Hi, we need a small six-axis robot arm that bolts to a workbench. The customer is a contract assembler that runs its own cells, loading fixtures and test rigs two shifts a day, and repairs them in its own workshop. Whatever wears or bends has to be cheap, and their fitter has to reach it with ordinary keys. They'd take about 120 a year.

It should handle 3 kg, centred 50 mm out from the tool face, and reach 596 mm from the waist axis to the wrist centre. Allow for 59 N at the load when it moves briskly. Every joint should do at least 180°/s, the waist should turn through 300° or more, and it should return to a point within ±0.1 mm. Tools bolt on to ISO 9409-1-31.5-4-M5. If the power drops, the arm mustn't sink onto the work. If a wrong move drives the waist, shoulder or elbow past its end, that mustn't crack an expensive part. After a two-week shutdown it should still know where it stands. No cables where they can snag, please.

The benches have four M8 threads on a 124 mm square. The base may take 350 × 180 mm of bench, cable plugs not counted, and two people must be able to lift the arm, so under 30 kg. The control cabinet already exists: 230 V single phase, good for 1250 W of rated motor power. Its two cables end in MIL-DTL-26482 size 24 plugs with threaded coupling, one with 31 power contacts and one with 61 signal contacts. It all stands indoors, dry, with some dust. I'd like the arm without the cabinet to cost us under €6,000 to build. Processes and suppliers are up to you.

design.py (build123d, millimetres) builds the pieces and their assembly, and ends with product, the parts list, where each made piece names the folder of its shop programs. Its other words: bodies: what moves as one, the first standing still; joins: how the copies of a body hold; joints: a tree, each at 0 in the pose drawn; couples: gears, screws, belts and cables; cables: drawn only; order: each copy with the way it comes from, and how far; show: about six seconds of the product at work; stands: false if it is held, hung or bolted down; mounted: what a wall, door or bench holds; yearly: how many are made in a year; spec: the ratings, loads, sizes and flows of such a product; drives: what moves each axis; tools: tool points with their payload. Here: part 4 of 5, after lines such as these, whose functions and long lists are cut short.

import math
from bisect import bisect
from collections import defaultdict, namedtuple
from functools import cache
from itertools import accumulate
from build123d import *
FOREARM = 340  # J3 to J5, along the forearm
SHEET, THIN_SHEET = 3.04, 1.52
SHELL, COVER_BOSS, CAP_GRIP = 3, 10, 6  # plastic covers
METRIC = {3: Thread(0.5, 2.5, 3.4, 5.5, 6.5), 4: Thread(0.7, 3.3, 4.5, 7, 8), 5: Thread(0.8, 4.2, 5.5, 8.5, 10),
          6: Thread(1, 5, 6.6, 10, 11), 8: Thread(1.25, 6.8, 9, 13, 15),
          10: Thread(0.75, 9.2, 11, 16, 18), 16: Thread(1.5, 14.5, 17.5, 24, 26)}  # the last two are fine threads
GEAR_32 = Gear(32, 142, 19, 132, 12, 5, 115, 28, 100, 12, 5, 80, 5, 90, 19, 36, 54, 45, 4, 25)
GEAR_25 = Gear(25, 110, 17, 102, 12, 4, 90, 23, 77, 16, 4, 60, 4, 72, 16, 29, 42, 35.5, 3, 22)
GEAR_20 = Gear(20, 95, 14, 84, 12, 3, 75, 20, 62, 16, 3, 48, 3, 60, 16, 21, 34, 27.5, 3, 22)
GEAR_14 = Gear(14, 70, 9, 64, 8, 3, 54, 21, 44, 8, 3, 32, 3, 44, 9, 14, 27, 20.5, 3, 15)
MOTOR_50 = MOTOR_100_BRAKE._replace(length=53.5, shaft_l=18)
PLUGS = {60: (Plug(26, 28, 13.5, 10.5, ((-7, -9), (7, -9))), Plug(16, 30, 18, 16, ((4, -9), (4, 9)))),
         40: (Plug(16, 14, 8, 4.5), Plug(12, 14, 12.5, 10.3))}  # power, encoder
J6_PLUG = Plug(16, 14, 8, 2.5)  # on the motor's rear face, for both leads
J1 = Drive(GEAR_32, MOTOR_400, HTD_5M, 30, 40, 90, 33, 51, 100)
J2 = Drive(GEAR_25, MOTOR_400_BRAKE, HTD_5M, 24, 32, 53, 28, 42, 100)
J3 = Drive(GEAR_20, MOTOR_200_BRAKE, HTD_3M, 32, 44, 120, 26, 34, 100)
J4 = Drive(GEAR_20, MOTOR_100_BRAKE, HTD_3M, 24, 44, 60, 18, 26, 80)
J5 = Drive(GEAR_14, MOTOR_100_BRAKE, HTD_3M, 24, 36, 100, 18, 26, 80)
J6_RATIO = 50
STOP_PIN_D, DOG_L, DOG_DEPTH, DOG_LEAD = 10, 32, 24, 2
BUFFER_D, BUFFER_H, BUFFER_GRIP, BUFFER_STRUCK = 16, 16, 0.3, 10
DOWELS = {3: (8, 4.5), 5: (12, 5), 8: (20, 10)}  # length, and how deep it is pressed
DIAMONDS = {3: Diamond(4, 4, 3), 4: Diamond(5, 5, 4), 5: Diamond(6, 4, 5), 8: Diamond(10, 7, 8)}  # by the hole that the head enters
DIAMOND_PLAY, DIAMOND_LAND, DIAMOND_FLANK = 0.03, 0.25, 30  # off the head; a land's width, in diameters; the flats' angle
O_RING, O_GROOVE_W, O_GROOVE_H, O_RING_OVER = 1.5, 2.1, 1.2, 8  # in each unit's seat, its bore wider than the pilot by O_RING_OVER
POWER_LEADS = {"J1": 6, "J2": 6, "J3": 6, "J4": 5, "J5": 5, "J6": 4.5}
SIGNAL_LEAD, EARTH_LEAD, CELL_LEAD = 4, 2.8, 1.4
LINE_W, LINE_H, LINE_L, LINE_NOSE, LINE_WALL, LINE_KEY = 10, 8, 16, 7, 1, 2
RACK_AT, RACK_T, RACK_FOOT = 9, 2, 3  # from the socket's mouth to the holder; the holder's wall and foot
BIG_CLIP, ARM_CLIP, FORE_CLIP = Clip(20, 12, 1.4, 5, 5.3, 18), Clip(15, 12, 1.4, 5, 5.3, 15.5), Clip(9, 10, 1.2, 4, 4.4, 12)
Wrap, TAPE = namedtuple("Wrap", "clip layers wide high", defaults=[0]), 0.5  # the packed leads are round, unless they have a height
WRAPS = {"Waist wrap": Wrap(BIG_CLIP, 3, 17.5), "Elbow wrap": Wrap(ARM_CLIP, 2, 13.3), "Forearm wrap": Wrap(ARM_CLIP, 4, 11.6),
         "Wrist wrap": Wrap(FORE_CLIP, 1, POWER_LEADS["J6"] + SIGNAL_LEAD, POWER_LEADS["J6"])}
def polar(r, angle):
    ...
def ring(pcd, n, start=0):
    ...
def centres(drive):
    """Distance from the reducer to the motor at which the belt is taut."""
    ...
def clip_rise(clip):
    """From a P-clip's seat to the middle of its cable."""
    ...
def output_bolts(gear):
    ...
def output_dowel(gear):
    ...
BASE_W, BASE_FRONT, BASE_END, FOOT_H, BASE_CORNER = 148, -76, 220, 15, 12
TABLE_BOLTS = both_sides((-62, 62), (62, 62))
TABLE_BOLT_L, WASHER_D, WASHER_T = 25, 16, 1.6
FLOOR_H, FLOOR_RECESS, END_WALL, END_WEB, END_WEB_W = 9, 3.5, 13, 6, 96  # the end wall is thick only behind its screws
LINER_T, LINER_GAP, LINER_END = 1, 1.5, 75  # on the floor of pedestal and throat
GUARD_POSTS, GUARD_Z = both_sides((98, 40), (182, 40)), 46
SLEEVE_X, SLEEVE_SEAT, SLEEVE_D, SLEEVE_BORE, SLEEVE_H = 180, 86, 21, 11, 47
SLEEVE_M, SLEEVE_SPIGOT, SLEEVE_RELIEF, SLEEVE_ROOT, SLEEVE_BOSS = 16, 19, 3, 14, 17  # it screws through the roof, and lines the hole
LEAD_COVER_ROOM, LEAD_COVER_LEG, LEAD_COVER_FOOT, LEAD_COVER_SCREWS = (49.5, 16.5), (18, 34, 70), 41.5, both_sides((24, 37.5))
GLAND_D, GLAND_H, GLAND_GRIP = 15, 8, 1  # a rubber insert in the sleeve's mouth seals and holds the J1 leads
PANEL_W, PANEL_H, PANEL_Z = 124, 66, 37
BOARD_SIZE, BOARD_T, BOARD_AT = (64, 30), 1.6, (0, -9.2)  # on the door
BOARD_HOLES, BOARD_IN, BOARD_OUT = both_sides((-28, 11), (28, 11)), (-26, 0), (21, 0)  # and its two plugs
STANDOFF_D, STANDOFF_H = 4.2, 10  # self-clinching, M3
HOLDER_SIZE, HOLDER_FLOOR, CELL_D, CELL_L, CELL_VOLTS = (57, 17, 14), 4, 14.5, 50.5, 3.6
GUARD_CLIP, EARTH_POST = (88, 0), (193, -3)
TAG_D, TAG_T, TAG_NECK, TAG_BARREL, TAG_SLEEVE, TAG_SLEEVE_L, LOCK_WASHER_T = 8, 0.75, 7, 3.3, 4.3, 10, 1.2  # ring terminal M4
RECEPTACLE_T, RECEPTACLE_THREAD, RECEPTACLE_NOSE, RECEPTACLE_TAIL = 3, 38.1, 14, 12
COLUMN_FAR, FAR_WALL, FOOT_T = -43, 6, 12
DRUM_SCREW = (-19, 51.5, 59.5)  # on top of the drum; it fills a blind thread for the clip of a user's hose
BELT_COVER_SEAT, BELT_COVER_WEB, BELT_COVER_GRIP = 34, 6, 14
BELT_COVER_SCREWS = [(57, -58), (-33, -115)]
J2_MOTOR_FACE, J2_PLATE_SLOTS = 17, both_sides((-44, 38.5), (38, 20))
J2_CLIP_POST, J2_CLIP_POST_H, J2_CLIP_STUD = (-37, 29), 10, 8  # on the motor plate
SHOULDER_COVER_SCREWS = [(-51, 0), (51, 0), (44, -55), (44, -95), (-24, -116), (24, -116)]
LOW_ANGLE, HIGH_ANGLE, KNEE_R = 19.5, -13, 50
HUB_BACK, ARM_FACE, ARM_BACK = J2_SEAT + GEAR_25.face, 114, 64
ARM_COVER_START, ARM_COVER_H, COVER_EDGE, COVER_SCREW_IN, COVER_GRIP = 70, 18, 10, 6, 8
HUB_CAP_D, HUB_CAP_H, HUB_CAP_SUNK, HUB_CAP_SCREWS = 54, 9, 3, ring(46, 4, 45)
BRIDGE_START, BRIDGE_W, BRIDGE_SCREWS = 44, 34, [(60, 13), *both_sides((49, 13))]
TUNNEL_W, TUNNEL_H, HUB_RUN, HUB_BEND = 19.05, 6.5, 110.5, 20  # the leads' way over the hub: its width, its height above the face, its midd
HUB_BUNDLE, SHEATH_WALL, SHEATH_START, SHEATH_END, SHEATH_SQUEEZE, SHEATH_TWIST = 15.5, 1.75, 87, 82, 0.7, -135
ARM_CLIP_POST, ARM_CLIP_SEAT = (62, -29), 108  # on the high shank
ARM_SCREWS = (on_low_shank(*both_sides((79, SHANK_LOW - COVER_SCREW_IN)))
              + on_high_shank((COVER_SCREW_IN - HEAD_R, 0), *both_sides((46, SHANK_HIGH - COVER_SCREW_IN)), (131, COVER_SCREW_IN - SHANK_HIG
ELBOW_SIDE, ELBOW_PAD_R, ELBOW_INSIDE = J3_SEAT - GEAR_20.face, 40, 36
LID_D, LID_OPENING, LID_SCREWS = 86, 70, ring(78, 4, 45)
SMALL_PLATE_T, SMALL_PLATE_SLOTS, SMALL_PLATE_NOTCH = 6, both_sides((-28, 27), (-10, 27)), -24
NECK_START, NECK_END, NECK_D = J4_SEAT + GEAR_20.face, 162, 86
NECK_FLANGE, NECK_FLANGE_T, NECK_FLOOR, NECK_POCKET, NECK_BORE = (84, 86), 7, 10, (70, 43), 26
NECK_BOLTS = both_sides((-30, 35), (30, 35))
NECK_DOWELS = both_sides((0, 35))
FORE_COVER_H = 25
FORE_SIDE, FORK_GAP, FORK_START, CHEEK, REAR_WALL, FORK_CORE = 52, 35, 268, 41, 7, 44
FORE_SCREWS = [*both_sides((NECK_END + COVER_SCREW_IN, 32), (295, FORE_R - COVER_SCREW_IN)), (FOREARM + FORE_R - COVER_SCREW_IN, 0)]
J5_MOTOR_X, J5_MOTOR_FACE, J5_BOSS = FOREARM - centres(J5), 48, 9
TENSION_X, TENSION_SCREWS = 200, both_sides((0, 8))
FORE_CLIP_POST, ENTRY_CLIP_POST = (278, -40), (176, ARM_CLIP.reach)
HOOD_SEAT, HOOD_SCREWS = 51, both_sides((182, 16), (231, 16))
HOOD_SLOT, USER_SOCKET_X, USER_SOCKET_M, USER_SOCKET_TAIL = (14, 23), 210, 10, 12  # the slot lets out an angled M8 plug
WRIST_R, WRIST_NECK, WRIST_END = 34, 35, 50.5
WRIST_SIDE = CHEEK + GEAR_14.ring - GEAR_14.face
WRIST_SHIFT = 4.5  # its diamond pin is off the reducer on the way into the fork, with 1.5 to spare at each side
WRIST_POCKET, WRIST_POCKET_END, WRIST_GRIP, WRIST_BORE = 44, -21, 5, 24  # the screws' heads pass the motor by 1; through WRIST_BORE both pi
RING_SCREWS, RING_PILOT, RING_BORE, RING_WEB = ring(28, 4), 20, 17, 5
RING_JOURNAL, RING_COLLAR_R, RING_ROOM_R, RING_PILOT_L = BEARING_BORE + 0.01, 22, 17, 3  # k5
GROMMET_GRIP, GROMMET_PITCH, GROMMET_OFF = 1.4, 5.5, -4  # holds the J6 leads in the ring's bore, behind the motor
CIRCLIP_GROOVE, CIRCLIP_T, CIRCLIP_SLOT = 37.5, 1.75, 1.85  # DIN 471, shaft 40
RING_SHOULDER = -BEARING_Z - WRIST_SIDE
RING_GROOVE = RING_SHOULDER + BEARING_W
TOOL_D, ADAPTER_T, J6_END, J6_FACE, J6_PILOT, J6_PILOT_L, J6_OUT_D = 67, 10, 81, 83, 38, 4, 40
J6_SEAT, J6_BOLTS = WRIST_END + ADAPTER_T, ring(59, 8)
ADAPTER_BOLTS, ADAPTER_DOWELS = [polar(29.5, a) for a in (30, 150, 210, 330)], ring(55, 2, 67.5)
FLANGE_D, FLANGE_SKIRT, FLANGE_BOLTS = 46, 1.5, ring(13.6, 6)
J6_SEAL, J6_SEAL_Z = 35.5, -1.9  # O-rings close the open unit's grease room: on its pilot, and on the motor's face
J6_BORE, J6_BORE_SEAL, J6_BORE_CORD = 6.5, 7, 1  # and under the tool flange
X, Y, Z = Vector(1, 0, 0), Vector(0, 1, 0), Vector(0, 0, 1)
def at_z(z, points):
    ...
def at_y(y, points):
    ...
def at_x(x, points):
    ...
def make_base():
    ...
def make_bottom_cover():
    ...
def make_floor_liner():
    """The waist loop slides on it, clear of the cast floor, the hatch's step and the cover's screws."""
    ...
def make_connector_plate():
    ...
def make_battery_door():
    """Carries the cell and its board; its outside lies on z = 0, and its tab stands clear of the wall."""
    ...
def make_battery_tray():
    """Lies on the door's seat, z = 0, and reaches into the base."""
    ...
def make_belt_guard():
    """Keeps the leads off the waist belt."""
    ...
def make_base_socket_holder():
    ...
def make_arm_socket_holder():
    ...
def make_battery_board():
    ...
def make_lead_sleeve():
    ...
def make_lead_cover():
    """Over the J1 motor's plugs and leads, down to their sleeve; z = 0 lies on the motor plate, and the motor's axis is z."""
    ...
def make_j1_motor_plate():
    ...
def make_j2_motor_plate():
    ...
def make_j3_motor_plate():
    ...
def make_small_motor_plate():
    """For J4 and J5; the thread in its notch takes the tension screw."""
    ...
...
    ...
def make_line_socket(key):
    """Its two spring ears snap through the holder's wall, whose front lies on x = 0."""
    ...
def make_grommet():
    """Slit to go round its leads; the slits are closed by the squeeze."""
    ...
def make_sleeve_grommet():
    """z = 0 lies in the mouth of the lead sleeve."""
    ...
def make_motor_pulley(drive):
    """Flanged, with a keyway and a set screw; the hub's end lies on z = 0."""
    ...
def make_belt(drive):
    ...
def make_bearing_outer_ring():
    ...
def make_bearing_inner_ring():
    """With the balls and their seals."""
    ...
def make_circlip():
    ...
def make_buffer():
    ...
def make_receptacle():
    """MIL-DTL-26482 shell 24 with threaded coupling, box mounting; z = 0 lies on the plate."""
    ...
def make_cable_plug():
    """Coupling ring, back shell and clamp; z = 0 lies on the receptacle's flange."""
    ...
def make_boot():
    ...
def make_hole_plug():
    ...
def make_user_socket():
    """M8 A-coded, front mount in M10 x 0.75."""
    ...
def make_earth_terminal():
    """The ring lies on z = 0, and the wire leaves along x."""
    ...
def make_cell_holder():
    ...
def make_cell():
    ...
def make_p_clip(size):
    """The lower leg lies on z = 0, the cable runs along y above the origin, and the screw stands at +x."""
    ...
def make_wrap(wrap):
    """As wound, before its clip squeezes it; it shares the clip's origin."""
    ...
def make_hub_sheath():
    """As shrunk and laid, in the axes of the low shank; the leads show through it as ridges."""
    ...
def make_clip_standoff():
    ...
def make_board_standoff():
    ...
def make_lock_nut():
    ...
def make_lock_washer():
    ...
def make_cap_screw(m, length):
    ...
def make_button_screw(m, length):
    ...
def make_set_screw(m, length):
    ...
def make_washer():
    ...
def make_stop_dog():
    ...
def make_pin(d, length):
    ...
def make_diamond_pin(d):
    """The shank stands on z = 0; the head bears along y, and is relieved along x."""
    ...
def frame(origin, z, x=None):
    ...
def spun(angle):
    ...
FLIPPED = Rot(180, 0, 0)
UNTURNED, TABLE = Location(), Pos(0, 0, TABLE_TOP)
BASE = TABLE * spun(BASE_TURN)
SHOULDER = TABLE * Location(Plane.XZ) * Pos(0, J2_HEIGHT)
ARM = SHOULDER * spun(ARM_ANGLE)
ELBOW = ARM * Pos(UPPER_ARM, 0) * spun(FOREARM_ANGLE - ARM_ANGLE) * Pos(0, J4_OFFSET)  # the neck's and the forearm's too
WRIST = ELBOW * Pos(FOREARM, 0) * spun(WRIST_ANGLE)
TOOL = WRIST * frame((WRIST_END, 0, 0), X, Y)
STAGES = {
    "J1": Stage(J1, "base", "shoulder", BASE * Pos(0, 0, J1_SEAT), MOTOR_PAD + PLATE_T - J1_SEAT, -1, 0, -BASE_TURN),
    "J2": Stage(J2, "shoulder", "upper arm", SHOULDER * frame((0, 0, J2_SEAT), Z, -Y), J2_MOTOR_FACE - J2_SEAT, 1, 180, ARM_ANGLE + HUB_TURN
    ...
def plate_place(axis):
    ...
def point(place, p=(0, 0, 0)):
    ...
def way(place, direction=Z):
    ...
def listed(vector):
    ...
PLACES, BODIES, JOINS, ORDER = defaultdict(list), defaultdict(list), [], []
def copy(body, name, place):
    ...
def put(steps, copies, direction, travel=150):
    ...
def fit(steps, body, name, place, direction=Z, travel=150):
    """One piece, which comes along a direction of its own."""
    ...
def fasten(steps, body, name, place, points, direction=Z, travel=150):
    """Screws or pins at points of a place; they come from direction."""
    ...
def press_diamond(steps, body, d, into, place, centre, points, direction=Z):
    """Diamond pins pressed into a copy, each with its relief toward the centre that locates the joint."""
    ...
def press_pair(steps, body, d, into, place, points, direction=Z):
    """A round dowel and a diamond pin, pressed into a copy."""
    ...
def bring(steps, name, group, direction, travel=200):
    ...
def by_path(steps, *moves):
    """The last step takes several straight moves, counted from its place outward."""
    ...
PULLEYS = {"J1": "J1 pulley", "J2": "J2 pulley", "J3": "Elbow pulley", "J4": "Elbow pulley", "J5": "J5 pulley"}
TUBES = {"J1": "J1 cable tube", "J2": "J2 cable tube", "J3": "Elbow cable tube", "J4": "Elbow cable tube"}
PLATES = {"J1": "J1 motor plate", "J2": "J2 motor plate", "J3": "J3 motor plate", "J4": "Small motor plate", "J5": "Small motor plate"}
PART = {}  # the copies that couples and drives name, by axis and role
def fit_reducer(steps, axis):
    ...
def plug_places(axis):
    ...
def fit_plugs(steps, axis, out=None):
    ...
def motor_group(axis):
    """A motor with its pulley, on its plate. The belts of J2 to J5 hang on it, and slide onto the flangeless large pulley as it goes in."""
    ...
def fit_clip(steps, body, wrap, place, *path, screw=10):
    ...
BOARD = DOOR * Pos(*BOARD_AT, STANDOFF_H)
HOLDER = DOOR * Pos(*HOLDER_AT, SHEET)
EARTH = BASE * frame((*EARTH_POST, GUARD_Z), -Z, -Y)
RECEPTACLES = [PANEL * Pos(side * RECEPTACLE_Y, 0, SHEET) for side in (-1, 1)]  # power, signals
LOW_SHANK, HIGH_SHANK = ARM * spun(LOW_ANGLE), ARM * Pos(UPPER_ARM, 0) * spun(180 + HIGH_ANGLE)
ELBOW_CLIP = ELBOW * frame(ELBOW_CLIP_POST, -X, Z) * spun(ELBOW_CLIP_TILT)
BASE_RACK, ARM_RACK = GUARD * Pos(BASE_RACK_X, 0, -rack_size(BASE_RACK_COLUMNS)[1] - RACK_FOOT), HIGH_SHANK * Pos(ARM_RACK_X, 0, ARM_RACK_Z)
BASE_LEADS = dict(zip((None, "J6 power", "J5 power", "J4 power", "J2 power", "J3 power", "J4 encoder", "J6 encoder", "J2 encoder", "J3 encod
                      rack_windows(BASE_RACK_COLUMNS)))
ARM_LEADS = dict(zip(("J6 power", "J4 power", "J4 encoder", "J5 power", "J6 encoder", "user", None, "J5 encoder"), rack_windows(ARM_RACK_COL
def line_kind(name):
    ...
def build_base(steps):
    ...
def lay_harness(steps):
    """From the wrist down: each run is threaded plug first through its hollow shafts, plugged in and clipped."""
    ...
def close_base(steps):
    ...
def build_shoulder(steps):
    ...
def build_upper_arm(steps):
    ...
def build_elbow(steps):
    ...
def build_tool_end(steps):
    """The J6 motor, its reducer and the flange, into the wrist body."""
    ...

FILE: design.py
def build_forearm(steps):
    group, far = [], way(ELBOW, -Z)
    fork = fit(group, "forearm", "Forearm", ELBOW)
    press_pair(group, "forearm", 5, fork, ELBOW, at_x(NECK_END, NECK_DOWELS), -X)
    fit_clip(group, "forearm", "Forearm wrap", ELBOW * frame((*ENTRY_CLIP_POST, clip_rise(ARM_CLIP)), -Z, Y))
    fit_reducer(group, "J5")
    body = []
    wrist = fit(body, "wrist", "Wrist body", WRIST)
    press_diamond(body, "wrist", GEAR_14.dowel, wrist, WRIST, (0, 0, WRIST_SIDE), at_z(WRIST_SIDE, output_dowel(GEAR_14)))
    press_pair(body, "wrist", 3, wrist, TOOL, at_z(0, ADAPTER_DOWELS))
    bring(group, "wrist body", body, far)
    by_path(group, far * WRIST_SHIFT, way(WRIST, X) * 120)
    fasten(group, "wrist", "Screw M3x10", WRIST, at_z(WRIST_SIDE - WRIST_GRIP, output_bolts(GEAR_14)), -Z)
    support, journal = [], WRIST * Pos(0, 0, -WRIST_SIDE) * FLIPPED  # the bearing is pressed on at the bench, and comes out with its journal
    wrist_ring, bearing = fit(support, "wrist", "Wrist ring", journal), journal * Pos(0, 0, RING_SHOULDER)
    _, inner = put(support, [copy("forearm", "Bearing outer ring", bearing), copy("wrist", "Bearing inner ring", bearing)], far)
    JOINS.append([inner, wrist_ring, "press"])
    fit(support, "wrist", "Circlip", journal * Pos(0, 0, RING_GROOVE + CIRCLIP_SLOT - CIRCLIP_T))
    bring(group, "wrist support", support, far)
    fasten(group, "wrist", "Screw M3x12", journal, at_z(RING_WEB, RING_SCREWS))
    build_tool_end(group)
    JOINS.append([fit(group, "wrist", "Grommet", journal), wrist_ring, "press"])

    motor, block = motor_group("J5"), ELBOW * Pos(TENSION_X, 0, J5_MOTOR_FACE)
    fit(motor, "forearm", "Tension block", block)
    fasten(motor, "forearm", "Screw M3x20", block, [(-4, 0, SMALL_PLATE_T / 2)], -X)
    bring(group, "J5 drive", motor, way(ELBOW))
    fasten(group, "forearm", "Screw M3x12", plate_place("J5"), at_z(SMALL_PLATE_T, SMALL_PLATE_SLOTS))
    fasten(group, "forearm", "Screw M3x14", block, at_z(8, TENSION_SCREWS))
    fit_plugs(group, "J5", far * 80)
    fit_clip(group, "forearm", "Wrist wrap", ELBOW * frame((*FORE_CLIP_POST, -FORE_SIDE), -Z, -Y))
    fasten(group, "forearm", "User socket", ELBOW, [(USER_SOCKET_X, HOOD_SEAT, 0)], Y)
    bring(steps, "fork", group, way(ELBOW, X))
    for side in (1, -1):
        fasten(steps, "forearm", "Screw M6x16", ELBOW, at_x(NECK_END - NECK_FLANGE_T, [p for p in NECK_BOLTS if p[1] * side > 0]), -X)
        by_path(steps, way(ELBOW, -X) * 16.5, way(ELBOW) * side * 100)


def close_covers(steps):
    fit(steps, "base", "Lead cover", plate_place("J1") * FLIPPED)
    fasten(steps, "base", "Button screw M3x8", plate_place("J1"), at_z(-SHELL, LEAD_COVER_SCREWS), -Z)
    for side in (UNTURNED, FLIPPED):
        place = ELBOW * side * Pos(0, 0, FORE_SIDE)
        fit(steps, "forearm", "Forearm cover", place)
        fasten(steps, "forearm", "Cover screw M3x25", place, at_z(FORE_COVER_H - COVER_GRIP, FORE_SCREWS))
    fit(steps, "forearm", "Hood", ELBOW * Pos(0, HOOD_SEAT), Y)
    fasten(steps, "forearm", "Cover screw M3x12", ELBOW, at_y(HOOD_SEAT + CAP_GRIP, HOOD_SCREWS), Y)
    fit(steps, "elbow", "Elbow cap", ELBOW, -X)
    fasten(steps, "elbow", "Cover screw M3x12", ELBOW, cap_screws(CAP_GRIP), -X)
    lid = ELBOW * Pos(*J3_CENTRE, -ELBOW_SIDE) * FLIPPED
    fit(steps, "elbow", "Elbow lid", lid)
    fasten(steps, "elbow", "Button screw M3x6", lid, at_z(THIN_SHEET, LID_SCREWS))
    face = ARM * Pos(0, 0, ARM_FACE)
    fit(steps, "upper arm", "Arm cover", face)
    fasten(steps, "upper arm", "Cover screw M3x16", face, at_z(ARM_COVER_H - COVER_GRIP, ARM_SCREWS))
    for name, screws in (("Cable bridge", BRIDGE_SCREWS), ("Hub cap", HUB_CAP_SCREWS)):
        fit(steps, "upper arm", name, face * spun(LOW_ANGLE))
        fasten(steps, "upper arm", "Cover screw M3x12", face * spun(LOW_ANGLE), at_z(HUB_CAP_H - HUB_CAP_SUNK, screws))
    JOINS.append(["Hub sheath-1", "Cable bridge-1", "clamp"])  # between saddle and bed, which the bridge's screws draw shut
    fit(steps, "shoulder", "Belt cover", SHOULDER)
    by_path(steps, way(SHOULDER) * 27, way(SHOULDER, -Y) * 25, way(SHOULDER, -X) * 150)
    fasten(steps, "shoulder", "Cover screw M3x20", SHOULDER, at_z(BELT_COVER_SEAT + BELT_COVER_GRIP, BELT_COVER_SCREWS))
    fit(steps, "shoulder", "Shoulder cover", SHOULDER, -Z)
    fasten(steps, "shoulder", "Button screw M3x8", SHOULDER, at_z(COLUMN_FAR - SHELL, SHOULDER_COVER_SCREWS), -Z)
    fasten(steps, "shoulder", "Button screw M3x5", SHOULDER, [DRUM_SCREW], Y, 30)
    for name, place in zip(("Power", "Signal"), RECEPTACLES):
        put(steps, [copy("base", f"{name} cable plug", place * Pos(0, 0, RECEPTACLE_T)), copy("base", f"{name} boot", place * Pos(0, 0, RECEPTACLE_T))], way(place))


for build in (build_base, build_shoulder, build_upper_arm, build_elbow, build_forearm, lay_harness, close_base, close_covers):
    build(ORDER)


# ================================================================ harness
# Inside the arm a lead is loose, fine-stranded ETFE cores and screened pairs in an open braid, so that they slide on each other as it twists.
# No such core lies open: over the hub they are in the sheath, and the two leads of the J1 motor are PUR-jacketed servo cable.
# Each joint has a loop of its own between two grips, laid untwisted at mid-travel: 570, 270, 270, 400 and 370 long from J1 to J5.
# The loops are greased by brush, with their covers off and clear of the belts.
# The harness is in three runs: from the receptacles to the base's sockets, from there to J2, J3 and the upper arm's sockets, and from there to the rest.
# To change a belt or a reducer, the run through it is unplugged and drawn back. The J1 and user leads get their plugs in place.
LEADS = {f"{axis} power": d for axis, d in POWER_LEADS.items()} | {f"{axis} encoder": SIGNAL_LEAD for axis in POWER_LEADS} | {"user": SIGNAL_LEAD}
BEND = 3.02  # the least radius, in diameters
BASE_RUN, COLUMN_RUN, COLUMN_RISE = GUARD_Z - SHEET - clip_rise(BIG_CLIP), J2_MOTOR_FACE - J2_CLIP_POST_H - clip_rise(BIG_CLIP), J2_CLIP_POST[1] + BIG_CLIP.reach
ARM_RUN, ARM_RUN_Y = ARM_CLIP_SEAT + clip_rise(ARM_CLIP), ARM_CLIP_POST[1] + ARM_CLIP.reach
FORE_RUN, FORE_RUN_Y = -FORE_SIDE - clip_rise(FORE_CLIP), FORE_CLIP_POST[1] + FORE_CLIP.reach
BASE_LOOP_R, BASE_LOOP_Z, DRUM_BUNDLE, WRIST_LOOP_R = 53, FLOOR_H + LINER_T + BIG_CLIP.d / 2, 17, 32
Corner = namedtuple("Corner", "body point r slots twist")  # of a bundle's middle line: the bend's radius, where its leads lie, and how far they are turned


def packed(d, *names):
    """Where leads lie across a bundle d thick, as radius and angle: the first, if any, in the middle, and the others round it."""
    arcs = [math.asin(LEADS[name] / (d - LEADS[name])) for name in names[1:]]
    return {names[0]: (0, 0)} | {name: ((d - LEADS[name]) / 2, 360 * (end - arc / 2) / sum(arcs)) for name, arc, end in zip(names[1:], arcs, accumulate(arcs))}


def stretch(body, place, slots, twist, *rows):
    """Corners from rows (x, y, z, radius); the twist runs evenly from its first value to its last."""
    return [Corner(body, point(place, row[:3]), row[3], slots, twist[0] + (twist[-1] - twist[0]) * k / max(len(rows) - 1, 1)) for k, row in enumerate(rows)]


WAIST_LEADS = ("J3 power", "J2 power", "J2 encoder", "J6 encoder", "J5 encoder", "user", "J3 encoder", "J4 encoder", "J4 power", "J6 power", "J5 power")
HUB_LEADS = [name for name in WAIST_LEADS if not name.startswith("J2")]
FOREARM_LEADS = ("J6 power", "J6 encoder", "J5 encoder", "user", "J5 power")
ELBOW_LEADS = ("J4 encoder", *FOREARM_LEADS, "J4 power")
# The leads lie loose in their loops, and tight in each grip, where their braids flatten a little
WAIST_SLOTS, WAIST_GRIP = packed(BIG_CLIP.d, *WAIST_LEADS), packed(WRAPS["Waist wrap"].wide, *WAIST_LEADS)
DRUM_SLOTS, SHEATH_SLOTS = packed(DRUM_BUNDLE, *HUB_LEADS), packed(HUB_BUNDLE, *HUB_LEADS)
ELBOW_SLOTS, ELBOW_GRIP = packed(ARM_CLIP.d, *ELBOW_LEADS), packed(WRAPS["Elbow wrap"].wide, *ELBOW_LEADS)
FOREARM_SLOTS, FOREARM_GRIP = {name: ELBOW_SLOTS[name] for name in FOREARM_LEADS}, packed(WRAPS["Forearm wrap"].wide, None, *FOREARM_LEADS)
WRIST_SLOTS = {"J6 power": (SIGNAL_LEAD / 2, 180), "J6 encoder": (POWER_LEADS["J6"] / 2, 0)}
LOWER_RUN = [  # a turn round the floor of the pedestal, up the column, and a turn in the drum
    *stretch("base", BASE, WAIST_GRIP, [50], (GUARD_CLIP[0] + BIG_CLIP.wide / 2, 0, BASE_RUN, 0), (72, 0, BASE_RUN, 23)),
    *stretch("base", BASE, WAIST_SLOTS, [40, 0], (22, -BASE_LOOP_R, BASE_LOOP_Z, 48),
             *[(-BASE_LOOP_R, side * BASE_LOOP_R, BASE_LOOP_Z, BASE_LOOP_R - 2) for side in (-1, 1)], (43, BASE_LOOP_R, BASE_LOOP_Z, 20.3), (0, 0, BASE_LOOP_Z, 25)),
    *stretch("shoulder", SHOULDER, WAIST_SLOTS, [-10], (0, -104, 0, 23.5), (COLUMN_RISE, -104, COLUMN_RUN, 23.5)),
    *stretch("shoulder", SHOULDER, WAIST_GRIP, [-20], *[(COLUMN_RISE, y, COLUMN_RUN, 0) for y in (-35, -17)]),
    *stretch("shoulder", SHOULDER, DRUM_SLOTS, [5, -80], (44, -5, -7, 22), (-19, 50, -31, 22), (-52, -20, -32, 22), (0, 0, 14, 22), (0, 0, 45, 0))]
SHEATH_RUN = [  # over the hub
    *stretch("upper arm", LOW_SHANK, SHEATH_SLOTS, [SHEATH_TWIST], (0, 0, SHEATH_START - 3, 0), (0, 0, HUB_RUN, HUB_BEND),
             *[(x, 0, HUB_RUN, 0) for x in (ARM_COVER_START, SHEATH_END + 1)]),
    *stretch("upper arm", LOW_SHANK, DRUM_SLOTS, [-130], (95, 1, 112, 0))]
UPPER_RUN = [  # a turn in the arm's head, one in the elbow, and along the neck
    *stretch("upper arm", HIGH_SHANK, ELBOW_GRIP, [25, 0], (ARM_CLIP_POST[0] + ARM_CLIP.wide / 2, ARM_RUN_Y, ARM_RUN, 0), (38, ARM_RUN_Y, ARM_RUN, 18)),
    *stretch("upper arm", HIGH_SHANK, ELBOW_SLOTS, [-30, -90], (38, 42.5, ARM_RUN, 35), (-35, 42.5, ARM_RUN, 17.5), (0, 0, ARM_RUN, 17.5)),
    *stretch("elbow", ELBOW, ELBOW_SLOTS, [-120], (*J3_CENTRE, 32, 18)),
    *stretch("elbow", ELBOW_CLIP, ELBOW_GRIP, [-80, -50], *[(-ARM_CLIP.reach, y, clip_rise(ARM_CLIP), r) for y, r in ((-20, 18), (ARM_CLIP.wide / 2, 0))]),
    *stretch("elbow", ELBOW, FOREARM_SLOTS, [-40, -30], (-33, 43, 10, 17.6), (22, 28, 7, 17.6), (35, 24, -30, 17.6), (-47, 17, -31, 17.6), (-39, 0, 0, 17.6)),
    *stretch("forearm", ELBOW, FOREARM_GRIP, [-110, -160], (NECK_START, 0, 0, 0), (NECK_END, 0, 0, 0), (ENTRY_CLIP_POST[0] + ARM_CLIP.wide / 2, 0, 0, 0))]
WRIST_RUN = stretch("forearm", ELBOW, WRIST_SLOTS, [0], (200, FORE_RUN_Y, FORE_RUN, 0), (FORE_CLIP_POST[0] + FORE_CLIP.wide / 2, FORE_RUN_Y, FORE_RUN, 0), (300, FORE_RUN_Y, FORE_RUN, 30),  # round the far cheek and back
                    *[(FOREARM + WRIST_LOOP_R - 1, side * WRIST_LOOP_R, FORE_RUN, WRIST_LOOP_R - 1) for side in (-1, 1)],
                    *[(255, y, FORE_RUN, WRIST_LOOP_R / 2) for y in (WRIST_LOOP_R, 0)], (310, 0, FORE_RUN, 0))


def strand(run, name, up):
    """One lead's corners (body, point, radius) along a bundle, as far as it has a place in it. At the start, 90 degrees is up."""
    ways = [(b.point - a.point).normalized() for a, b in zip(run, run[1:])]
    across, out = up.cross(ways[0]).normalized(), []
    for corner, a, b in zip(run, [ways[0], *ways], [*ways, ways[-1]]):
        if name not in corner.slots:
            break
        r, angle = corner.slots[name]
        u, v = polar(r, angle + corner.twist)
        off, mitre = across * u + a.cross(across) * v, (a + b).normalized()
        inward = off.dot((b - a * a.dot(b)).normalized()) if (a - b).length > 1e-6 else 0
        out.append((corner.body, corner.point + off - a * (off.dot(mitre) / a.dot(mitre)), corner.r - inward))
        across -= mitre * (2 * across.dot(mitre))
    return out


def lead(d, corners, finish="black rubber"):
    """A cable along corners (body, point, radius), each rounded by an arc."""
    ways = [(b[1] - a[1]).normalized() for a, b in zip(corners, corners[1:])]
    through = [(corners[0][0], corners[0][1], ways[0])]
    for (body, corner, r), a, b in zip(corners[1:], ways, ways[1:]):
        half, r = math.radians(a.get_angle(b)) / 2, max(r, BEND * d)
        if half > 0.05:
            through += [(body, corner - a * r * math.tan(half), a), (body, corner + (b - a).normalized() * r * (1 / math.cos(half) - 1), (a + b).normalized()),
                        (body, corner + b * r * math.tan(half), b)]
        else:
            through.append((body, corner, (a + b).normalized()))
    through.append((corners[-1][0], corners[-1][1], ways[-1]))
    through = [here for here, before in zip(through, [None, *through]) if not before or (here[1] - before[1]).dot(here[2]) > 0.5]
    return {"d": d, "finish": finish, "through": [[body, listed(p), listed(w)] for body, p, w in through]}


def via(body, place, *points):
    return [(body, point(place, p), 0) for p in points]


def s_bend(start, end, direction):
    """Two corners, and the two that lead from the one to the other between parallel straights."""
    span = end[1] - start[1]
    reach = direction * (span.length ** 2 / (4 * span.dot(direction)))
    return [start, (start[0], start[1] + reach, 0), (end[0], end[1] - reach, 0), end]


def socket_end(body, rack, window, run=0):
    return via(body, rack, (LINE_L - RACK_AT + run, *window))[0]


def plug_end(body, rack, window):
    return via(body, rack, (LINE_NOSE - RACK_AT - LINE_L, *window))[0]


def from_receptacle(kind, *points):
    """Points across, up, and in from the receptacle's back."""
    return via("base", RECEPTACLES[kind], *[(across, up, -RECEPTACLE_TAIL - depth) for across, up, depth in points])


def to_plug(name, place, level):
    """The last straight, from z = level of a place into a motor's plug."""
    axis, kind = name[:2], name.endswith("encoder")
    plug, socket = PLUGS[STAGES[axis].drive.motor.frame][kind], plug_places(axis)[kind]
    run = abs((point(socket, (plug.long / 2, 0, plug.lead)) - point(place, (0, 0, level))).dot(way(place)))
    return via(STAGES[axis].on, socket, (plug.long / 2 + run, 0, plug.lead), (plug.long / 2, 0, plug.lead))


def first_run(name):
    """From a receptacle to the J1 motor, or to the lead's socket in the base."""
    kind = line_kind(name) == "Signal"
    if name.startswith("J1"):
        return from_receptacle(kind, *[(4 if kind else -6, 13, depth) for depth in (0, 23)]) + to_plug(name, BASE, PANEL_Z + 13)
    y, z = BASE_LEADS[name]
    across = 0.47 * y - math.copysign(13.5, y)
    return s_bend(from_receptacle(kind, (across, 0.64 * z - 4, 0))[0], socket_end("base", BASE_RACK, (y, z)), way(BASE, -X))


def lower_run(name):
    """From the lead's plug in the base to J2, J3 or its socket in the upper arm."""
    first, *rest = strand(LOWER_RUN, name, Z)
    start = s_bend(plug_end("base", BASE_RACK, BASE_LEADS[name]), first, way(BASE, -X))[:-1]
    if name.startswith("J2"):
        x, y, z = (41, 19, 5) if name == "J2 power" else (43, 31, 21)
        return start + rest + via("shoulder", SHOULDER, (x, y, z)) + to_plug(name, SHOULDER, 9 if name == "J2 power" else 1)
    rest += strand(SHEATH_RUN, name, way(LOW_SHANK, Y))
    if name.startswith("J3"):
        return start + rest[:-1] + to_plug(name, ARM, 109 if name == "J3 power" else 105)
    return start + rest + [socket_end("upper arm", ARM_RACK, ARM_LEADS[name], run) for run in (5, 0)]


def upper_run(name):
    """From the lead's plug in the upper arm to J4, J5, J6 or the user socket."""
    first, *rest = strand(UPPER_RUN, name, way(ARM))
    start = s_bend(plug_end("upper arm", ARM_RACK, ARM_LEADS[name]), first, way(HIGH_SHANK, -X))[:-1]
    if name.startswith("J4"):
        first, (x, y, z) = ((-24, 39, 4), (13, 22, 18)) if name == "J4 power" else ((-29, 42, 8), (6, 18, 22))
        return start + rest + via("elbow", ELBOW, first, (x, y, z)) + to_plug(name, ELBOW * frame((0, 0, 0), X), 11 if name == "J4 power" else 6)
    if name.startswith("J5"):
        return start + rest + to_plug(name, ELBOW, 4 if name == "J5 power" else -1)
    if name == "user":
        return start + rest + via("forearm", ELBOW, (USER_SOCKET_X, 12, 0), (USER_SOCKET_X, HOOD_SEAT - USER_SOCKET_TAIL, 0))
    y = GROMMET_PITCH / 2 * (1 if name == "J6 encoder" else -1)
    held, plug = via("wrist", WRIST, (GROMMET_OFF, y, RING_PILOT_L - WRIST_SIDE))[0], via("wrist", plug_places("J6")[0], *[(J6_PLUG.long / 2 + run, -y, J6_PLUG.lead) for run in (8, 0)])
    return (start + rest[:-1] + [("forearm", rest[-1][1] + way(ELBOW, X) * 10, 0)] + strand(WRIST_RUN, name, way(ELBOW))
            + via("wrist", WRIST, (GROMMET_OFF, y, FORE_RUN)) + s_bend(held, plug[0], way(WRIST)) + plug[1:])


def harness():
    runs = ((first_run, ["J1 power", "J1 encoder", *BASE_LEADS]), (lower_run, BASE_LEADS), (upper_run, ARM_LEADS))
    return [lead(LEADS[name], run(name)) for run, names in runs for name in names]

def other_leads():
    backup = (from_receptacle(1, (10, -4.7, 0), (10, -4.7, 20))  # 150 long, so that the door can be laid aside; drawn taut
              + via("base", BOARD, (*BOARD_OUT, 26), (*BOARD_OUT, BOARD_T)))
    end = -HOLDER_SIZE[0] / 2
    cell = [via("base", HOLDER, (end, y, 8), (end - 5.5, y, 8 - y))
            + via("base", BOARD, (end - 5.5, BOARD_IN[1] - y, 1 - y), (end - 5.5, BOARD_IN[1] - y, 15), (BOARD_IN[0], BOARD_IN[1] - y, 15), (BOARD_IN[0], BOARD_IN[1] - y, BOARD_T)) for y in (-1.25, 1.25)]
    wire, turn, tail = TAG_BARREL / 2, TAG_NECK + TAG_SLEEVE_L + 12, BASE_END + SHEET - RECEPTACLE_TAIL - EARTH_POST[0]
    earth = via("base", EARTH, (TAG_NECK + 4, 0, wire), (turn, 0, wire), (turn, -tail, wire))
    return [lead(EARTH_LEAD, earth, "#9acd32 plastic"), lead(SIGNAL_LEAD, backup), lead(CELL_LEAD, cell[0], "red plastic"), lead(CELL_LEAD, cell[1], "black plastic")]


# ================================================================ pieces, joints and drives
WHITE = "#f1f1ec paint"
CAST, PLATE, SHEET_METAL = "aluminium A356", "aluminium 6061-T6", "aluminium 5052-H32"
MADE = {"Base": (CAST, "cast aluminium"), "Bottom cover": (SHEET_METAL, "aluminium"), "Connector plate": (SHEET_METAL, "aluminium"), "Belt guard": (SHEET_METAL, "aluminium"),
        "Battery door": (SHEET_METAL, "aluminium"), "Battery board": ("FR4", "green plastic"), "Lead sleeve": ("acetal (POM)", "white plastic"),
        **{name: (PLATE, "aluminium") for name in (*PLATES.values(), "Tension block")}, **{name: ("aluminium 6061-T6", "aluminium") for name in PULLEYS.values()},
        **{name: ("acetal (POM)", "white plastic") for name in TUBES.values()},
        **{name: (CAST, WHITE) for name in ("Shoulder", "Upper arm", "Elbow", "Forearm")}, **{name: (PLATE, WHITE) for name in ("Waist flange", "Neck", "Wrist body")},
        **{name: ("ABS", WHITE) for name in ("Arm cover", "Forearm cover")},
        **{name: ("resin", WHITE) for name in ("Shoulder cover", "Belt cover", "Hub cap", "Cable bridge", "Elbow cap", "Hood", "Lead cover")},  # a tough grade for 80 deg C
        **{name: ("resin", "black plastic") for name in ("Battery tray", "Base socket holder", "Arm socket holder")},
        "Elbow lid": (SHEET_METAL, WHITE), "Wrist ring": ("steel C45", "blackened steel"), "J6 adapter": (PLATE, "black anodised"),
        "Tool flange": ("stainless steel 303", "bright steel"), "Floor liner": ("PP", "natural plastic"),
        **{name: ("mild steel S235", "blackened steel") for name in ("Buffer pin", "Elbow buffer pin")}}
MOTORS = {"J1": ("400 W, 1.27 N m, 2.8 A", 1200), "J2": ("400 W, 1.27 N m, 2.8 A, with 24 V brake", 1500), "J3": ("200 W, 0.64 N m, 1.6 A, with 24 V brake", 1100),
          "J4": ("100 W, 0.32 N m, 1.1 A, with 24 V brake", 550), "J5": ("100 W, 0.32 N m, 1.1 A, with 24 V brake", 550), "J6": ("50 W, 0.16 N m, 0.7 A", 310)}  # rating, grams
PLUG_AMPS = {60: 15, 40: 5}  # by the motor's frame
REDUCERS = {"J1": (137, 3500), "J2": (87, 1600), "J3": (40, 1090), "J4": (34, 1090), "J5": (7.8, 550), "J6": (5.4, 450)}  # rated N m, grams
AXES = {"J1": ((-48, 292), 110, 330, 180), "J2": ((-176, 34), 87, 204, 180), "J3": ((-177, 23), 40, 82, 180),
        "J4": ((-170, 170), 30, 74, 225), "J5": ((-143, 97), 7.8, 23, 225), "J6": ((-360, 360), 5, 17, 360)}


def threads(m, points, direction, depth, male=False, pitch=None):
    return [{"male": male, "d": m, "pitch": pitch or METRIC[m].pitch, "from": listed(p), "to": listed(Vector(p) + direction * depth)} for p in points]


def bought(name, material, finish, grams, **more):
    return {"bought": name, "material": material, "finish": finish, "grams": round(grams, 1), **more}


def drive_pieces():
    pieces = {}
    for axis, (rating, grams) in MOTORS.items():
        name = f"AC servo motor 230 V {rating}, peak 3.5 x, 3000 rpm, 6000 at most, 23-bit absolute encoder" + (", shaft seal" if axis == "J6" else "")
        end = threads(3, [(0, 0, MOTOR_50.shaft_l)], -Z, thread_depth(3)) if axis == "J6" else []
        pieces |= {f"{axis} motor": bought(name, "aluminium", "aluminium", 0.76 * grams), f"{axis} encoder": bought(name, "PBT", "black plastic", 0.08 * grams),
                   f"{axis} rotor": bought(name, "steel", "bright steel", 0.16 * grams, threads=end)}
    for axis, stage in STAGES.items():
        drive, gear, tooth, (rated, grams) = stage.drive, stage.drive.gear, stage.drive.tooth, REDUCERS[axis]
        name = (f"strain wave reducer, closed hollow-shaft hat unit {gear.size}, light build{', high-torque teeth' if axis == 'J2' else ''}, {drive.ratio} to 1, {rated} N m, "
                "crossed roller bearing, input shaft in two ball bearings, lip seals")
        pieces |= {f"{axis} reducer housing": bought(name, "alloy steel", "blackened steel", 0.55 * grams),
                   f"{axis} reducer output": bought(name, "bearing steel", "blackened steel", 0.38 * grams,
                                                    threads=threads(gear.out_m, at_z(gear.face, output_bolts(gear)), -Z, thread_depth(gear.out_m))),
                   f"{axis} reducer input": bought(name, "alloy steel", "bright steel", 0.07 * grams,
                                                   threads=threads(gear.in_m, at_z(-gear.end, ring(gear.in_pcd, 6)), Z, thread_depth(gear.in_m))),
                   f"{axis} motor pulley": bought(f"timing pulley HTD {tooth.pitch}M, {drive.small} teeth, {tooth.width} mm belt, keyed bore {drive.motor.shaft}", "aluminium 6061", "aluminium",
                                                  0.0014 * drive.rim ** 2 * (tooth.face + tooth.hub_l),
                                                  threads=threads(4, [(key_top(drive.motor), 0, tooth.hub_l / 2)], X, drive.hub / 2 - key_top(drive.motor))),
                   f"{axis} belt": bought(f"timing belt HTD {tooth.pitch}M, {tooth.width} wide, endless, {drive.belt * tooth.pitch} long, {drive.belt} teeth", "rubber", "black rubber",
                                          0.00075 * tooth.width * drive.belt * tooth.pitch ** 2, flexible=True)}
    rated, grams = REDUCERS["J6"]
    name = f"strain wave reducer, cup unit 14, {J6_RATIO} to 1, {rated} N m, crossed roller bearing, lip seal"
    return pieces | {"J6 reducer housing": bought(name, "alloy steel", "blackened steel", 0.68 * grams), "J6 wave generator": bought(name, "alloy steel", "bright steel", 0.1 * grams),
                     "J6 reducer output": bought(name, "bearing steel", "bright steel", 0.22 * grams, threads=threads(3, at_z(J6_FACE - J6_SEAT, FLANGE_BOLTS), -Z, thread_depth(3)))}


def small_pieces():
    """Black screws are class 12.9, bright ones A2; all but the covers' go in with threadlocker, which no join names"""
    pieces, origin = {}, [(0, 0, 0)]
    for name in PLACES:
        kind, _, size = name.rpartition(" ")
        if standard := {"Screw": "ISO4762", "Cover screw": "ISO4762", "Button screw": "ISO7380", "Set screw": "ISO4026", "Pin": "ISO2338"}.get(kind):
            pieces[name] = {"bought": f"{standard} {size}", "finish": "blackened steel" if kind in ("Screw", "Set screw") else "stainless steel"}
        elif kind == "O-ring":
            pieces[name] = {"bought": f"ORING {size}x{J6_BORE_CORD if float(size) == J6_BORE_SEAL else O_RING}", "material": "rubber NBR"}
        elif kind in ("Power plug", "Encoder plug"):
            pieces[name] = bought(f"keyed {kind.lower()} for a {size} mm servo motor, " + (f"6 poles, 300 V {PLUG_AMPS[int(size)]} A" if kind == "Power plug" else "9 poles, 30 V 1 A"), "PBT", "black plastic", int(size) / 6)
    for clip in (BIG_CLIP, ARM_CLIP, FORE_CLIP):
        pieces[f"P-clip {clip.d}"] = bought(f"nylon P-clip {clip.d} mm, {clip.wide} wide, M{clip.m}, black", "pa6", "black plastic", clip.d / 10)
    for kind, rating, line in (("Power", "insert 24-31, 31 poles, 600 V 13 A", "6 poles, 300 V 13 A"), ("Signal", "insert 24-61, 61 poles, 600 V 7.5 A", "9 poles, 30 V 1.5 A")):
        plug = f"circular cable plug, threaded coupling, MIL-DTL-26482 shell 24, {rating}, with clamp and boot"
        pieces |= {f"{kind} line plug": bought(f"keyed wire-to-wire {kind.lower()} plug with latch, {line}", "pa66", "natural plastic" if kind == "Signal" else "black plastic", 2),
                   f"{kind} line socket": bought(f"keyed wire-to-wire {kind.lower()} socket with panel ears, {line}", "pa66", "natural plastic" if kind == "Signal" else "black plastic", 2),
                   f"{kind} receptacle": bought(f"circular box receptacle, threaded coupling, MIL-DTL-26482 shell 24, {rating}", "aluminium", "aluminium", 55,
                                                threads=threads(RECEPTACLE_THREAD, [(0, 0, RECEPTACLE_T + 2)], Z, RECEPTACLE_NOSE - 2, True, 1.41)),
                   f"{kind} cable plug": bought(plug, "aluminium", "aluminium", 105, threads=threads(RECEPTACLE_THREAD, [(0, 0, 3.5)], Z, RECEPTACLE_NOSE - 3.5, False, 1.41)),
                   f"{kind} boot": bought(plug, "rubber", "black rubber", 6)}
    bearing = "deep groove ball bearing 6808-2RS C3, 40 x 52 x 7"
    return pieces | {
        "Table bolt": {"bought": f"ISO4762 M8x{TABLE_BOLT_L}", "finish": "stainless steel"}, "Washer": {"bought": "ISO7089 M8", "finish": "stainless steel"},
        "Lock nut": {"bought": "ISO7040 M5", "finish": "zinc steel"}, "Board standoff": {"bought": f"STANDOFF M3x{STANDOFF_H}", "finish": "zinc steel"},
        "Clip standoff": bought(f"male-female hexagon standoff M5 x {J2_CLIP_POST_H} + {J2_CLIP_STUD}, 8 across flats, brass", "brass", "brass", 4.64,
                                threads=threads(5, [(0, 0, -1.2)], -Z, J2_CLIP_STUD - 1.2, True) + threads(5, [(0, 0, J2_CLIP_POST_H)], -Z, J2_CLIP_POST_H - 1.5)),
        **{name: bought(f"hardened dowel pin {d} m6 x {length}, steel, ISO 8734", "hardened steel, 60 HRC", "ground steel", 0.0061 * d * d * length)
           for name, d, length in (("Stop dog", STOP_PIN_D, DOG_L), ("Pin 8x20", 8, DOWELS[8][0]))},
        **{f"Diamond pin {d}": bought(f"diamond locating pin, shank {shank_d} m6 x {shank}, head {d - DIAMOND_PLAY:g} x {head}, hardened steel", "hardened steel, 60 HRC", "ground steel",
                                      0.0061 * (shank_d * shank_d * shank + 0.65 * d * d * head)) for d, (shank_d, shank, head) in DIAMONDS.items()},
        "Grommet": bought(f"slit sealing insert for two cables, {RING_BORE} x {RING_WEB + RING_PILOT_L}", "rubber NBR", "black rubber", 2),
        "Sleeve grommet": bought(f"sealing insert for two cables, {GLAND_D} x {GLAND_H}", "rubber NBR", "black rubber", 1.5),
        "Hub sheath": bought("glue-lined elastomer heat-shrink sleeve, heavy wall, 30 to 10, 1 kV, oil-resistant, 100 long", "rubber CR", "black rubber", 13),
        **{name: bought(f"self-fusing silicone tape {wrap.clip.wide} x {TAPE}, wound {wrap.layers} deep", "silicone", "black rubber",
                        0.0036 * (wrap.wide + wrap.layers * TAPE) * wrap.layers * TAPE * wrap.clip.wide) for name, wrap in WRAPS.items()},
        "Earth terminal": bought("crimp ring terminal M4, red, 0.5-1.5 mm2", "copper, tinned", "tin", 0.6),
        "Lock washer": bought("spring lock washer M4, DIN 7980, square section, 4.1 x 7 x 1.2", "zinc steel", "zinc steel", 0.2),
        "J6 plug": bought("keyed hybrid plug for a 40 mm servo motor, 4 + 6 poles, 250 V 3 A", "PBT", "black plastic", 5),
        "Bearing outer ring": bought(bearing, "bearing steel", "ground steel", 16), "Bearing inner ring": bought(bearing, "bearing steel", "ground steel", 17),
        "Circlip": bought("shaft circlip DIN 471 40 x 1.75, groove 37.5 x 1.85", "spring steel", "blackened spring steel", 6, flexible=True),
        **{name: bought(f"polyurethane spring bush {BUFFER_D} x {STOP_PIN_D} x {BUFFER_H}, 95 Shore A, {colour}", "TPU", finish, 2.4)
           for name, colour, finish in (("Buffer", "black", "black rubber"), ("Shoulder buffer", "grey", "#8f8f8a plastic"))},
        "Hole plug": bought("hole plug 12 mm, flat head 15.5, panel 0.8 to 3.2", "pa66", "black plastic", 0.6),
        "User socket": bought("sensor socket, M8 A-coded, 8 poles, 30 V 1.5 A, screw-in shell M10 x 0.75", "brass", "nickel", 6, threads=threads(USER_SOCKET_M, origin, -Z, USER_SOCKET_TAIL, True)),
        "Cell holder": bought("battery holder 1 x AA, with leads", "PP", "black plastic", 6),
        "Cell": bought("primary cell ER14505, size AA, 3.6 V 2.4 Ah, not rechargeable", "steel", "#5a3f94 plastic", 18)}


def hinge(name, on, moves, place, **more):
    return {"name": name, "type": "hinge", "on": on, "moves": moves, "at": listed(point(place)), "axis": listed(way(place)), **more}


def joints():
    found = []
    for axis, stage in STAGES.items():
        found += [hinge(axis, stage.on, stage.moves, stage.unit * Pos(0, 0, stage.drive.gear.ring), range=list(AXES[axis][0])),
                  hinge(f"{axis} input", stage.on, f"{axis} input", stage.unit),
                  hinge(f"{axis} rotor", stage.on, f"{axis} rotor", stage.unit * Pos(centres(stage.drive), 0, stage.face))]
    return found + [hinge("J6", "wrist", "flange", TOOL * Pos(0, 0, J6_END - WRIST_END), range=list(AXES["J6"][0])), hinge("J6 rotor", "wrist", "J6 rotor", TOOL)]


def couples():
    found = []
    for axis, stage in STAGES.items():
        found += [{"follows": f"{axis} input", "drive": axis, "ratio": -stage.drive.ratio, "between": [PART[axis, "input"], PART[axis, "output"]], "unit": True},
                  {"follows": f"{axis} rotor", "drive": f"{axis} input", "between": [PART[axis, "motor pulley"], PART[axis, "pulley"]], "belt": PART[axis, "belt"]}]
    return found + [{"follows": "J6 rotor", "drive": "J6", "ratio": -J6_RATIO, "between": [PART["J6", "input"], PART["J6", "output"]], "unit": True}]


MADE_MORE = {"Base": {"threads": threads(SLEEVE_M, [(SLEEVE_X, 0, SLEEVE_SEAT)], -Z, SLEEVE_BOSS)}, "Floor liner": {"flexible": True},
             "Lead sleeve": {"threads": threads(SLEEVE_M, [(0, 0, -SLEEVE_SPIGOT)], Z, SLEEVE_SPIGOT - SLEEVE_RELIEF, True)}}
TABLE_SCREWS = [f"Table bolt-{k + 1}" for k in range(len(TABLE_BOLTS))]

if __name__ == "__main__":
    base = make_base()
    lead_sleeve = make_lead_sleeve()
    j1_pulley = make_j1_pulley()
    j1_motor_plate = make_j1_motor_plate()
    j1_cable_tube = make_j1_cable_tube()
    waist_flange = make_waist_flange()
    shoulder = make_shoulder()
    j2_pulley = make_j2_pulley()
    j2_motor_plate = make_j2_motor_plate()
    j2_cable_tube = make_j2_cable_tube()
    upper_arm = make_upper_arm()
    elbow_pulley = make_elbow_pulley()
    j3_motor_plate = make_j3_motor_plate()
    elbow_cable_tube = make_elbow_cable_tube()
    elbow = make_elbow()
    small_motor_plate = make_small_motor_plate()
    neck = make_neck()
    forearm = make_forearm()
    j5_pulley = make_j5_pulley()
    wrist_body = make_wrist_body()
    wrist_ring = make_wrist_ring()
    j6_adapter = make_j6_adapter()
    tool_flange = make_tool_flange()
    tension_block = make_tension_block()
    arm_socket_holder = make_arm_socket_holder()
    belt_guard = make_belt_guard()
    base_socket_holder = make_base_socket_holder()
    connector_plate = make_connector_plate()
    battery_tray = make_battery_tray()
    battery_door = make_battery_door()
    battery_board = make_battery_board()
    bottom_cover = make_bottom_cover()
    forearm_cover = make_forearm_cover()
    hood = make_hood()
    elbow_cap = make_elbow_cap()
    elbow_lid = make_elbow_lid()
    arm_cover = make_arm_cover()
    cable_bridge = make_cable_bridge()
    hub_cap = make_hub_cap()
    belt_cover = make_belt_cover()
    shoulder_cover = make_shoulder_cover()
    lead_cover = make_lead_cover()
    buffer_pin = make_buffer_pin()
    elbow_buffer_pin = make_elbow_buffer_pin()
    floor_liner = make_floor_liner()
    bearing_inner_ring = make_bearing_inner_ring()
    bearing_outer_ring = make_bearing_outer_ring()
    board_standoff = make_board_standoff()
    buffer = make_buffer()
    stop_dog = make_stop_dog()
    cell = make_cell()
    cell_holder = make_cell_holder()
    circlip = make_circlip()
    clip_standoff = make_clip_standoff()
    earth_terminal = make_earth_terminal()
    encoder_plug_40 = make_plug(PLUGS[40][1])
    encoder_plug_60 = make_plug(PLUGS[60][1])
    grommet = make_grommet()
    hole_plug = make_hole_plug()
    hub_sheath = make_hub_sheath()
    j1_belt = make_belt(J1)
    j1_encoder = make_encoder(J1.motor)
    j1_motor = make_motor_case(J1.motor)
    j1_motor_pulley = make_motor_pulley(J1)
    j1_reducer_housing = make_reducer_housing(J1.gear)
    j1_reducer_input = make_reducer_input(J1.gear)
    j1_reducer_output = make_reducer_output(J1.gear)
    j1_rotor = make_rotor(J1.motor)
    j2_belt = make_belt(J2)
    j2_encoder = make_encoder(J2.motor)
    j2_motor = make_motor_case(J2.motor)
    j2_motor_pulley = make_motor_pulley(J2)
    j2_reducer_housing = make_reducer_housing(J2.gear)
    j2_reducer_input = make_reducer_input(J2.gear)
    j2_reducer_output = make_reducer_output(J2.gear)
    j2_rotor = make_rotor(J2.motor)
    j3_belt = make_belt(J3)
    j3_encoder = make_encoder(J3.motor)
    j3_motor = make_motor_case(J3.motor)
    j3_motor_pulley = make_motor_pulley(J3)
    j3_reducer_housing = make_reducer_housing(J3.gear)
    j3_reducer_input = make_reducer_input(J3.gear)
    j3_reducer_output = make_reducer_output(J3.gear)
    j3_rotor = make_rotor(J3.motor)
    j4_belt = make_belt(J4)
    j4_encoder = make_encoder(J4.motor)
    j4_motor = make_motor_case(J4.motor)
    j4_motor_pulley = make_motor_pulley(J4)
    j4_reducer_housing = make_reducer_housing(J4.gear)
    j4_reducer_input = make_reducer_input(J4.gear)
    j4_reducer_output = make_reducer_output(J4.gear)
    j4_rotor = make_rotor(J4.motor)
    j5_belt = make_belt(J5)
    j5_encoder = make_encoder(J5.motor)
    j5_motor = make_motor_case(J5.motor)
    j5_motor_pulley = make_motor_pulley(J5)
    j5_reducer_housing = make_reducer_housing(J5.gear)
    j5_reducer_input = make_reducer_input(J5.gear)
    j5_reducer_output = make_reducer_output(J5.gear)
    j5_rotor = make_rotor(J5.motor)
    j6_encoder = make_encoder(MOTOR_50)
    j6_motor = make_motor_case(MOTOR_50)
    j6_plug = make_plug(J6_PLUG)
    j6_reducer_housing = make_j6_reducer_housing()
    j6_reducer_output = make_j6_reducer_output()
    j6_rotor = make_rotor(MOTOR_50)
    j6_wave_generator = make_j6_wave_generator()
    lock_nut = make_lock_nut()
    lock_washer = make_lock_washer()
    o_ring_35_5 = make_o_ring(J6_SEAL)
    o_ring_68 = make_o_ring(GEAR_20.pilot + O_RING_OVER)
    o_ring_7 = make_o_ring(J6_BORE_SEAL, J6_BORE_CORD)
    o_ring_80 = make_o_ring(GEAR_25.pilot + O_RING_OVER)
    o_ring_98 = make_o_ring(GEAR_32.pilot + O_RING_OVER)
    p_clip_15 = make_p_clip(ARM_CLIP)
    p_clip_20 = make_p_clip(BIG_CLIP)
    p_clip_9 = make_p_clip(FORE_CLIP)
    power_boot = make_boot()
    power_cable_plug = make_cable_plug()
    power_line_plug = make_line_plug(1)
    power_line_socket = make_line_socket(1)
    power_plug_40 = make_plug(PLUGS[40][0])
    power_plug_60 = make_plug(PLUGS[60][0])
    power_receptacle = make_receptacle()
    signal_line_plug = make_line_plug(-1)
    signal_line_socket = make_line_socket(-1)
    table_bolt = make_cap_screw(8, TABLE_BOLT_L)
    user_socket = make_user_socket()
    sleeve_grommet = make_sleeve_grommet()
    washer = make_washer()
    elbow_wrap = make_wrap(WRAPS["Elbow wrap"])
    forearm_wrap = make_wrap(WRAPS["Forearm wrap"])
    waist_wrap = make_wrap(WRAPS["Waist wrap"])
    wrist_wrap = make_wrap(WRAPS["Wrist wrap"])
    button_screw_m3x12 = make_button_screw(3, 12)
    button_screw_m3x5 = make_button_screw(3, 5)
    button_screw_m3x6 = make_button_screw(3, 6)
    button_screw_m3x8 = make_button_screw(3, 8)
    button_screw_m4x10 = make_button_screw(4, 10)
    button_screw_m5x10 = make_button_screw(5, 10)
    button_screw_m5x12 = make_button_screw(5, 12)
    screw_m3x12 = make_cap_screw(3, 12)
    screw_m3x16 = make_cap_screw(3, 16)
    screw_m3x20 = make_cap_screw(3, 20)
    screw_m3x25 = make_cap_screw(3, 25)
    pin_3x8 = make_pin(3, 8)
    pin_5x12 = make_pin(5, 12)
    pin_8x20 = make_pin(8, 20)
    diamond_pin_3 = make_diamond_pin(3)
    diamond_pin_4 = make_diamond_pin(4)
    diamond_pin_5 = make_diamond_pin(5)
    diamond_pin_8 = make_diamond_pin(8)
    screw_m3x10 = make_cap_screw(3, 10)
    screw_m3x14 = make_cap_screw(3, 14)
    screw_m3x30 = make_cap_screw(3, 30)
    screw_m3x8 = make_cap_screw(3, 8)
    screw_m4x10 = make_cap_screw(4, 10)
    screw_m4x12 = make_cap_screw(4, 12)
    screw_m4x16 = make_cap_screw(4, 16)
    screw_m4x25 = make_cap_screw(4, 25)
    screw_m4x8 = make_cap_screw(4, 8)
    screw_m5x14 = make_cap_screw(5, 14)
    screw_m5x16 = make_cap_screw(5, 16)
    screw_m5x30 = make_cap_screw(5, 30)
    screw_m6x10 = make_cap_screw(6, 10)
    screw_m6x16 = make_cap_screw(6, 16)
    screw_m8x22 = make_cap_screw(8, 22)
    set_screw_m4x4 = make_set_screw(4, 4)
    assembly = Compound(children=[
        *[place * base for place in PLACES["Base"]],  # Base
        *[place * lead_sleeve for place in PLACES["Lead sleeve"]],  # Lead sleeve
        *[place * j1_pulley for place in PLACES["J1 pulley"]],  # J1 pulley
        *[place * j1_motor_plate for place in PLACES["J1 motor plate"]],  # J1 motor plate
        *[place * j1_cable_tube for place in PLACES["J1 cable tube"]],  # J1 cable tube
        *[place * waist_flange for place in PLACES["Waist flange"]],  # Waist flange
        *[place * shoulder for place in PLACES["Shoulder"]],  # Shoulder
        *[place * j2_pulley for place in PLACES["J2 pulley"]],  # J2 pulley
        *[place * j2_motor_plate for place in PLACES["J2 motor plate"]],  # J2 motor plate
        *[place * j2_cable_tube for place in PLACES["J2 cable tube"]],  # J2 cable tube
        *[place * upper_arm for place in PLACES["Upper arm"]],  # Upper arm
        *[place * elbow_pulley for place in PLACES["Elbow pulley"]],  # Elbow pulley
        *[place * j3_motor_plate for place in PLACES["J3 motor plate"]],  # J3 motor plate
        *[place * elbow_cable_tube for place in PLACES["Elbow cable tube"]],  # Elbow cable tube
        *[place * elbow for place in PLACES["Elbow"]],  # Elbow
        *[place * small_motor_plate for place in PLACES["Small motor plate"]],  # Small motor plate
        *[place * neck for place in PLACES["Neck"]],  # Neck
        *[place * forearm for place in PLACES["Forearm"]],  # Forearm
        *[place * j5_pulley for place in PLACES["J5 pulley"]],  # J5 pulley
        *[place * wrist_body for place in PLACES["Wrist body"]],  # Wrist body
        *[place * wrist_ring for place in PLACES["Wrist ring"]],  # Wrist ring
        *[place * j6_adapter for place in PLACES["J6 adapter"]],  # J6 adapter
        *[place * tool_flange for place in PLACES["Tool flange"]],  # Tool flange
        *[place * tension_block for place in PLACES["Tension block"]],  # Tension block
        *[place * arm_socket_holder for place in PLACES["Arm socket holder"]],  # Arm socket holder
        *[place * belt_guard for place in PLACES["Belt guard"]],  # Belt guard
        *[place * base_socket_holder for place in PLACES["Base socket holder"]],  # Base socket holder
        *[place * connector_plate for place in PLACES["Connector plate"]],  # Connector plate
        *[place * battery_tray for place in PLACES["Battery tray"]],  # Battery tray
        *[place * battery_door for place in PLACES["Battery door"]],  # Battery door
        *[place * battery_board for place in PLACES["Battery board"]],  # Battery board
        *[place * bottom_cover for place in PLACES["Bottom cover"]],  # Bottom cover
        *[place * forearm_cover for place in PLACES["Forearm cover"]],  # Forearm cover
        *[place * hood for place in PLACES["Hood"]],  # Hood
        *[place * elbow_cap for place in PLACES["Elbow cap"]],  # Elbow cap
        *[place * elbow_lid for place in PLACES["Elbow lid"]],  # Elbow lid
        *[place * arm_cover for place in PLACES["Arm cover"]],  # Arm cover
        *[place * cable_bridge for place in PLACES["Cable bridge"]],  # Cable bridge
        *[place * hub_cap for place in PLACES["Hub cap"]],  # Hub cap
        *[place * belt_cover for place in PLACES["Belt cover"]],  # Belt cover
        *[place * shoulder_cover for place in PLACES["Shoulder cover"]],  # Shoulder cover
        *[place * lead_cover for place in PLACES["Lead cover"]],  # Lead cover
        *[place * buffer_pin for place in PLACES["Buffer pin"]],  # Buffer pin
        *[place * elbow_buffer_pin for place in PLACES["Elbow buffer pin"]],  # Elbow buffer pin
        *[place * floor_liner for place in PLACES["Floor liner"]],  # Floor liner
        *[place * bearing_inner_ring for place in PLACES["Bearing inner ring"]],  # Bearing inner ring
        *[place * bearing_outer_ring for place in PLACES["Bearing outer ring"]],  # Bearing outer ring
        *[place * board_standoff for place in PLACES["Board standoff"]],  # Board standoff
        *[place * buffer for place in PLACES["Buffer"]],  # Buffer
        *[place * cell for place in PLACES["Cell"]],  # Cell
        *[place * cell_holder for place in PLACES["Cell holder"]],  # Cell holder
        *[place * circlip for place in PLACES["Circlip"]],  # Circlip
        *[place * clip_standoff for place in PLACES["Clip standoff"]],  # Clip standoff
        *[place * earth_terminal for place in PLACES["Earth terminal"]],  # Earth terminal
        *[place * encoder_plug_40 for place in PLACES["Encoder plug 40"]],  # Encoder plug 40
        *[place * encoder_plug_60 for place in PLACES["Encoder plug 60"]],  # Encoder plug 60
        *[place * grommet for place in PLACES["Grommet"]],  # Grommet
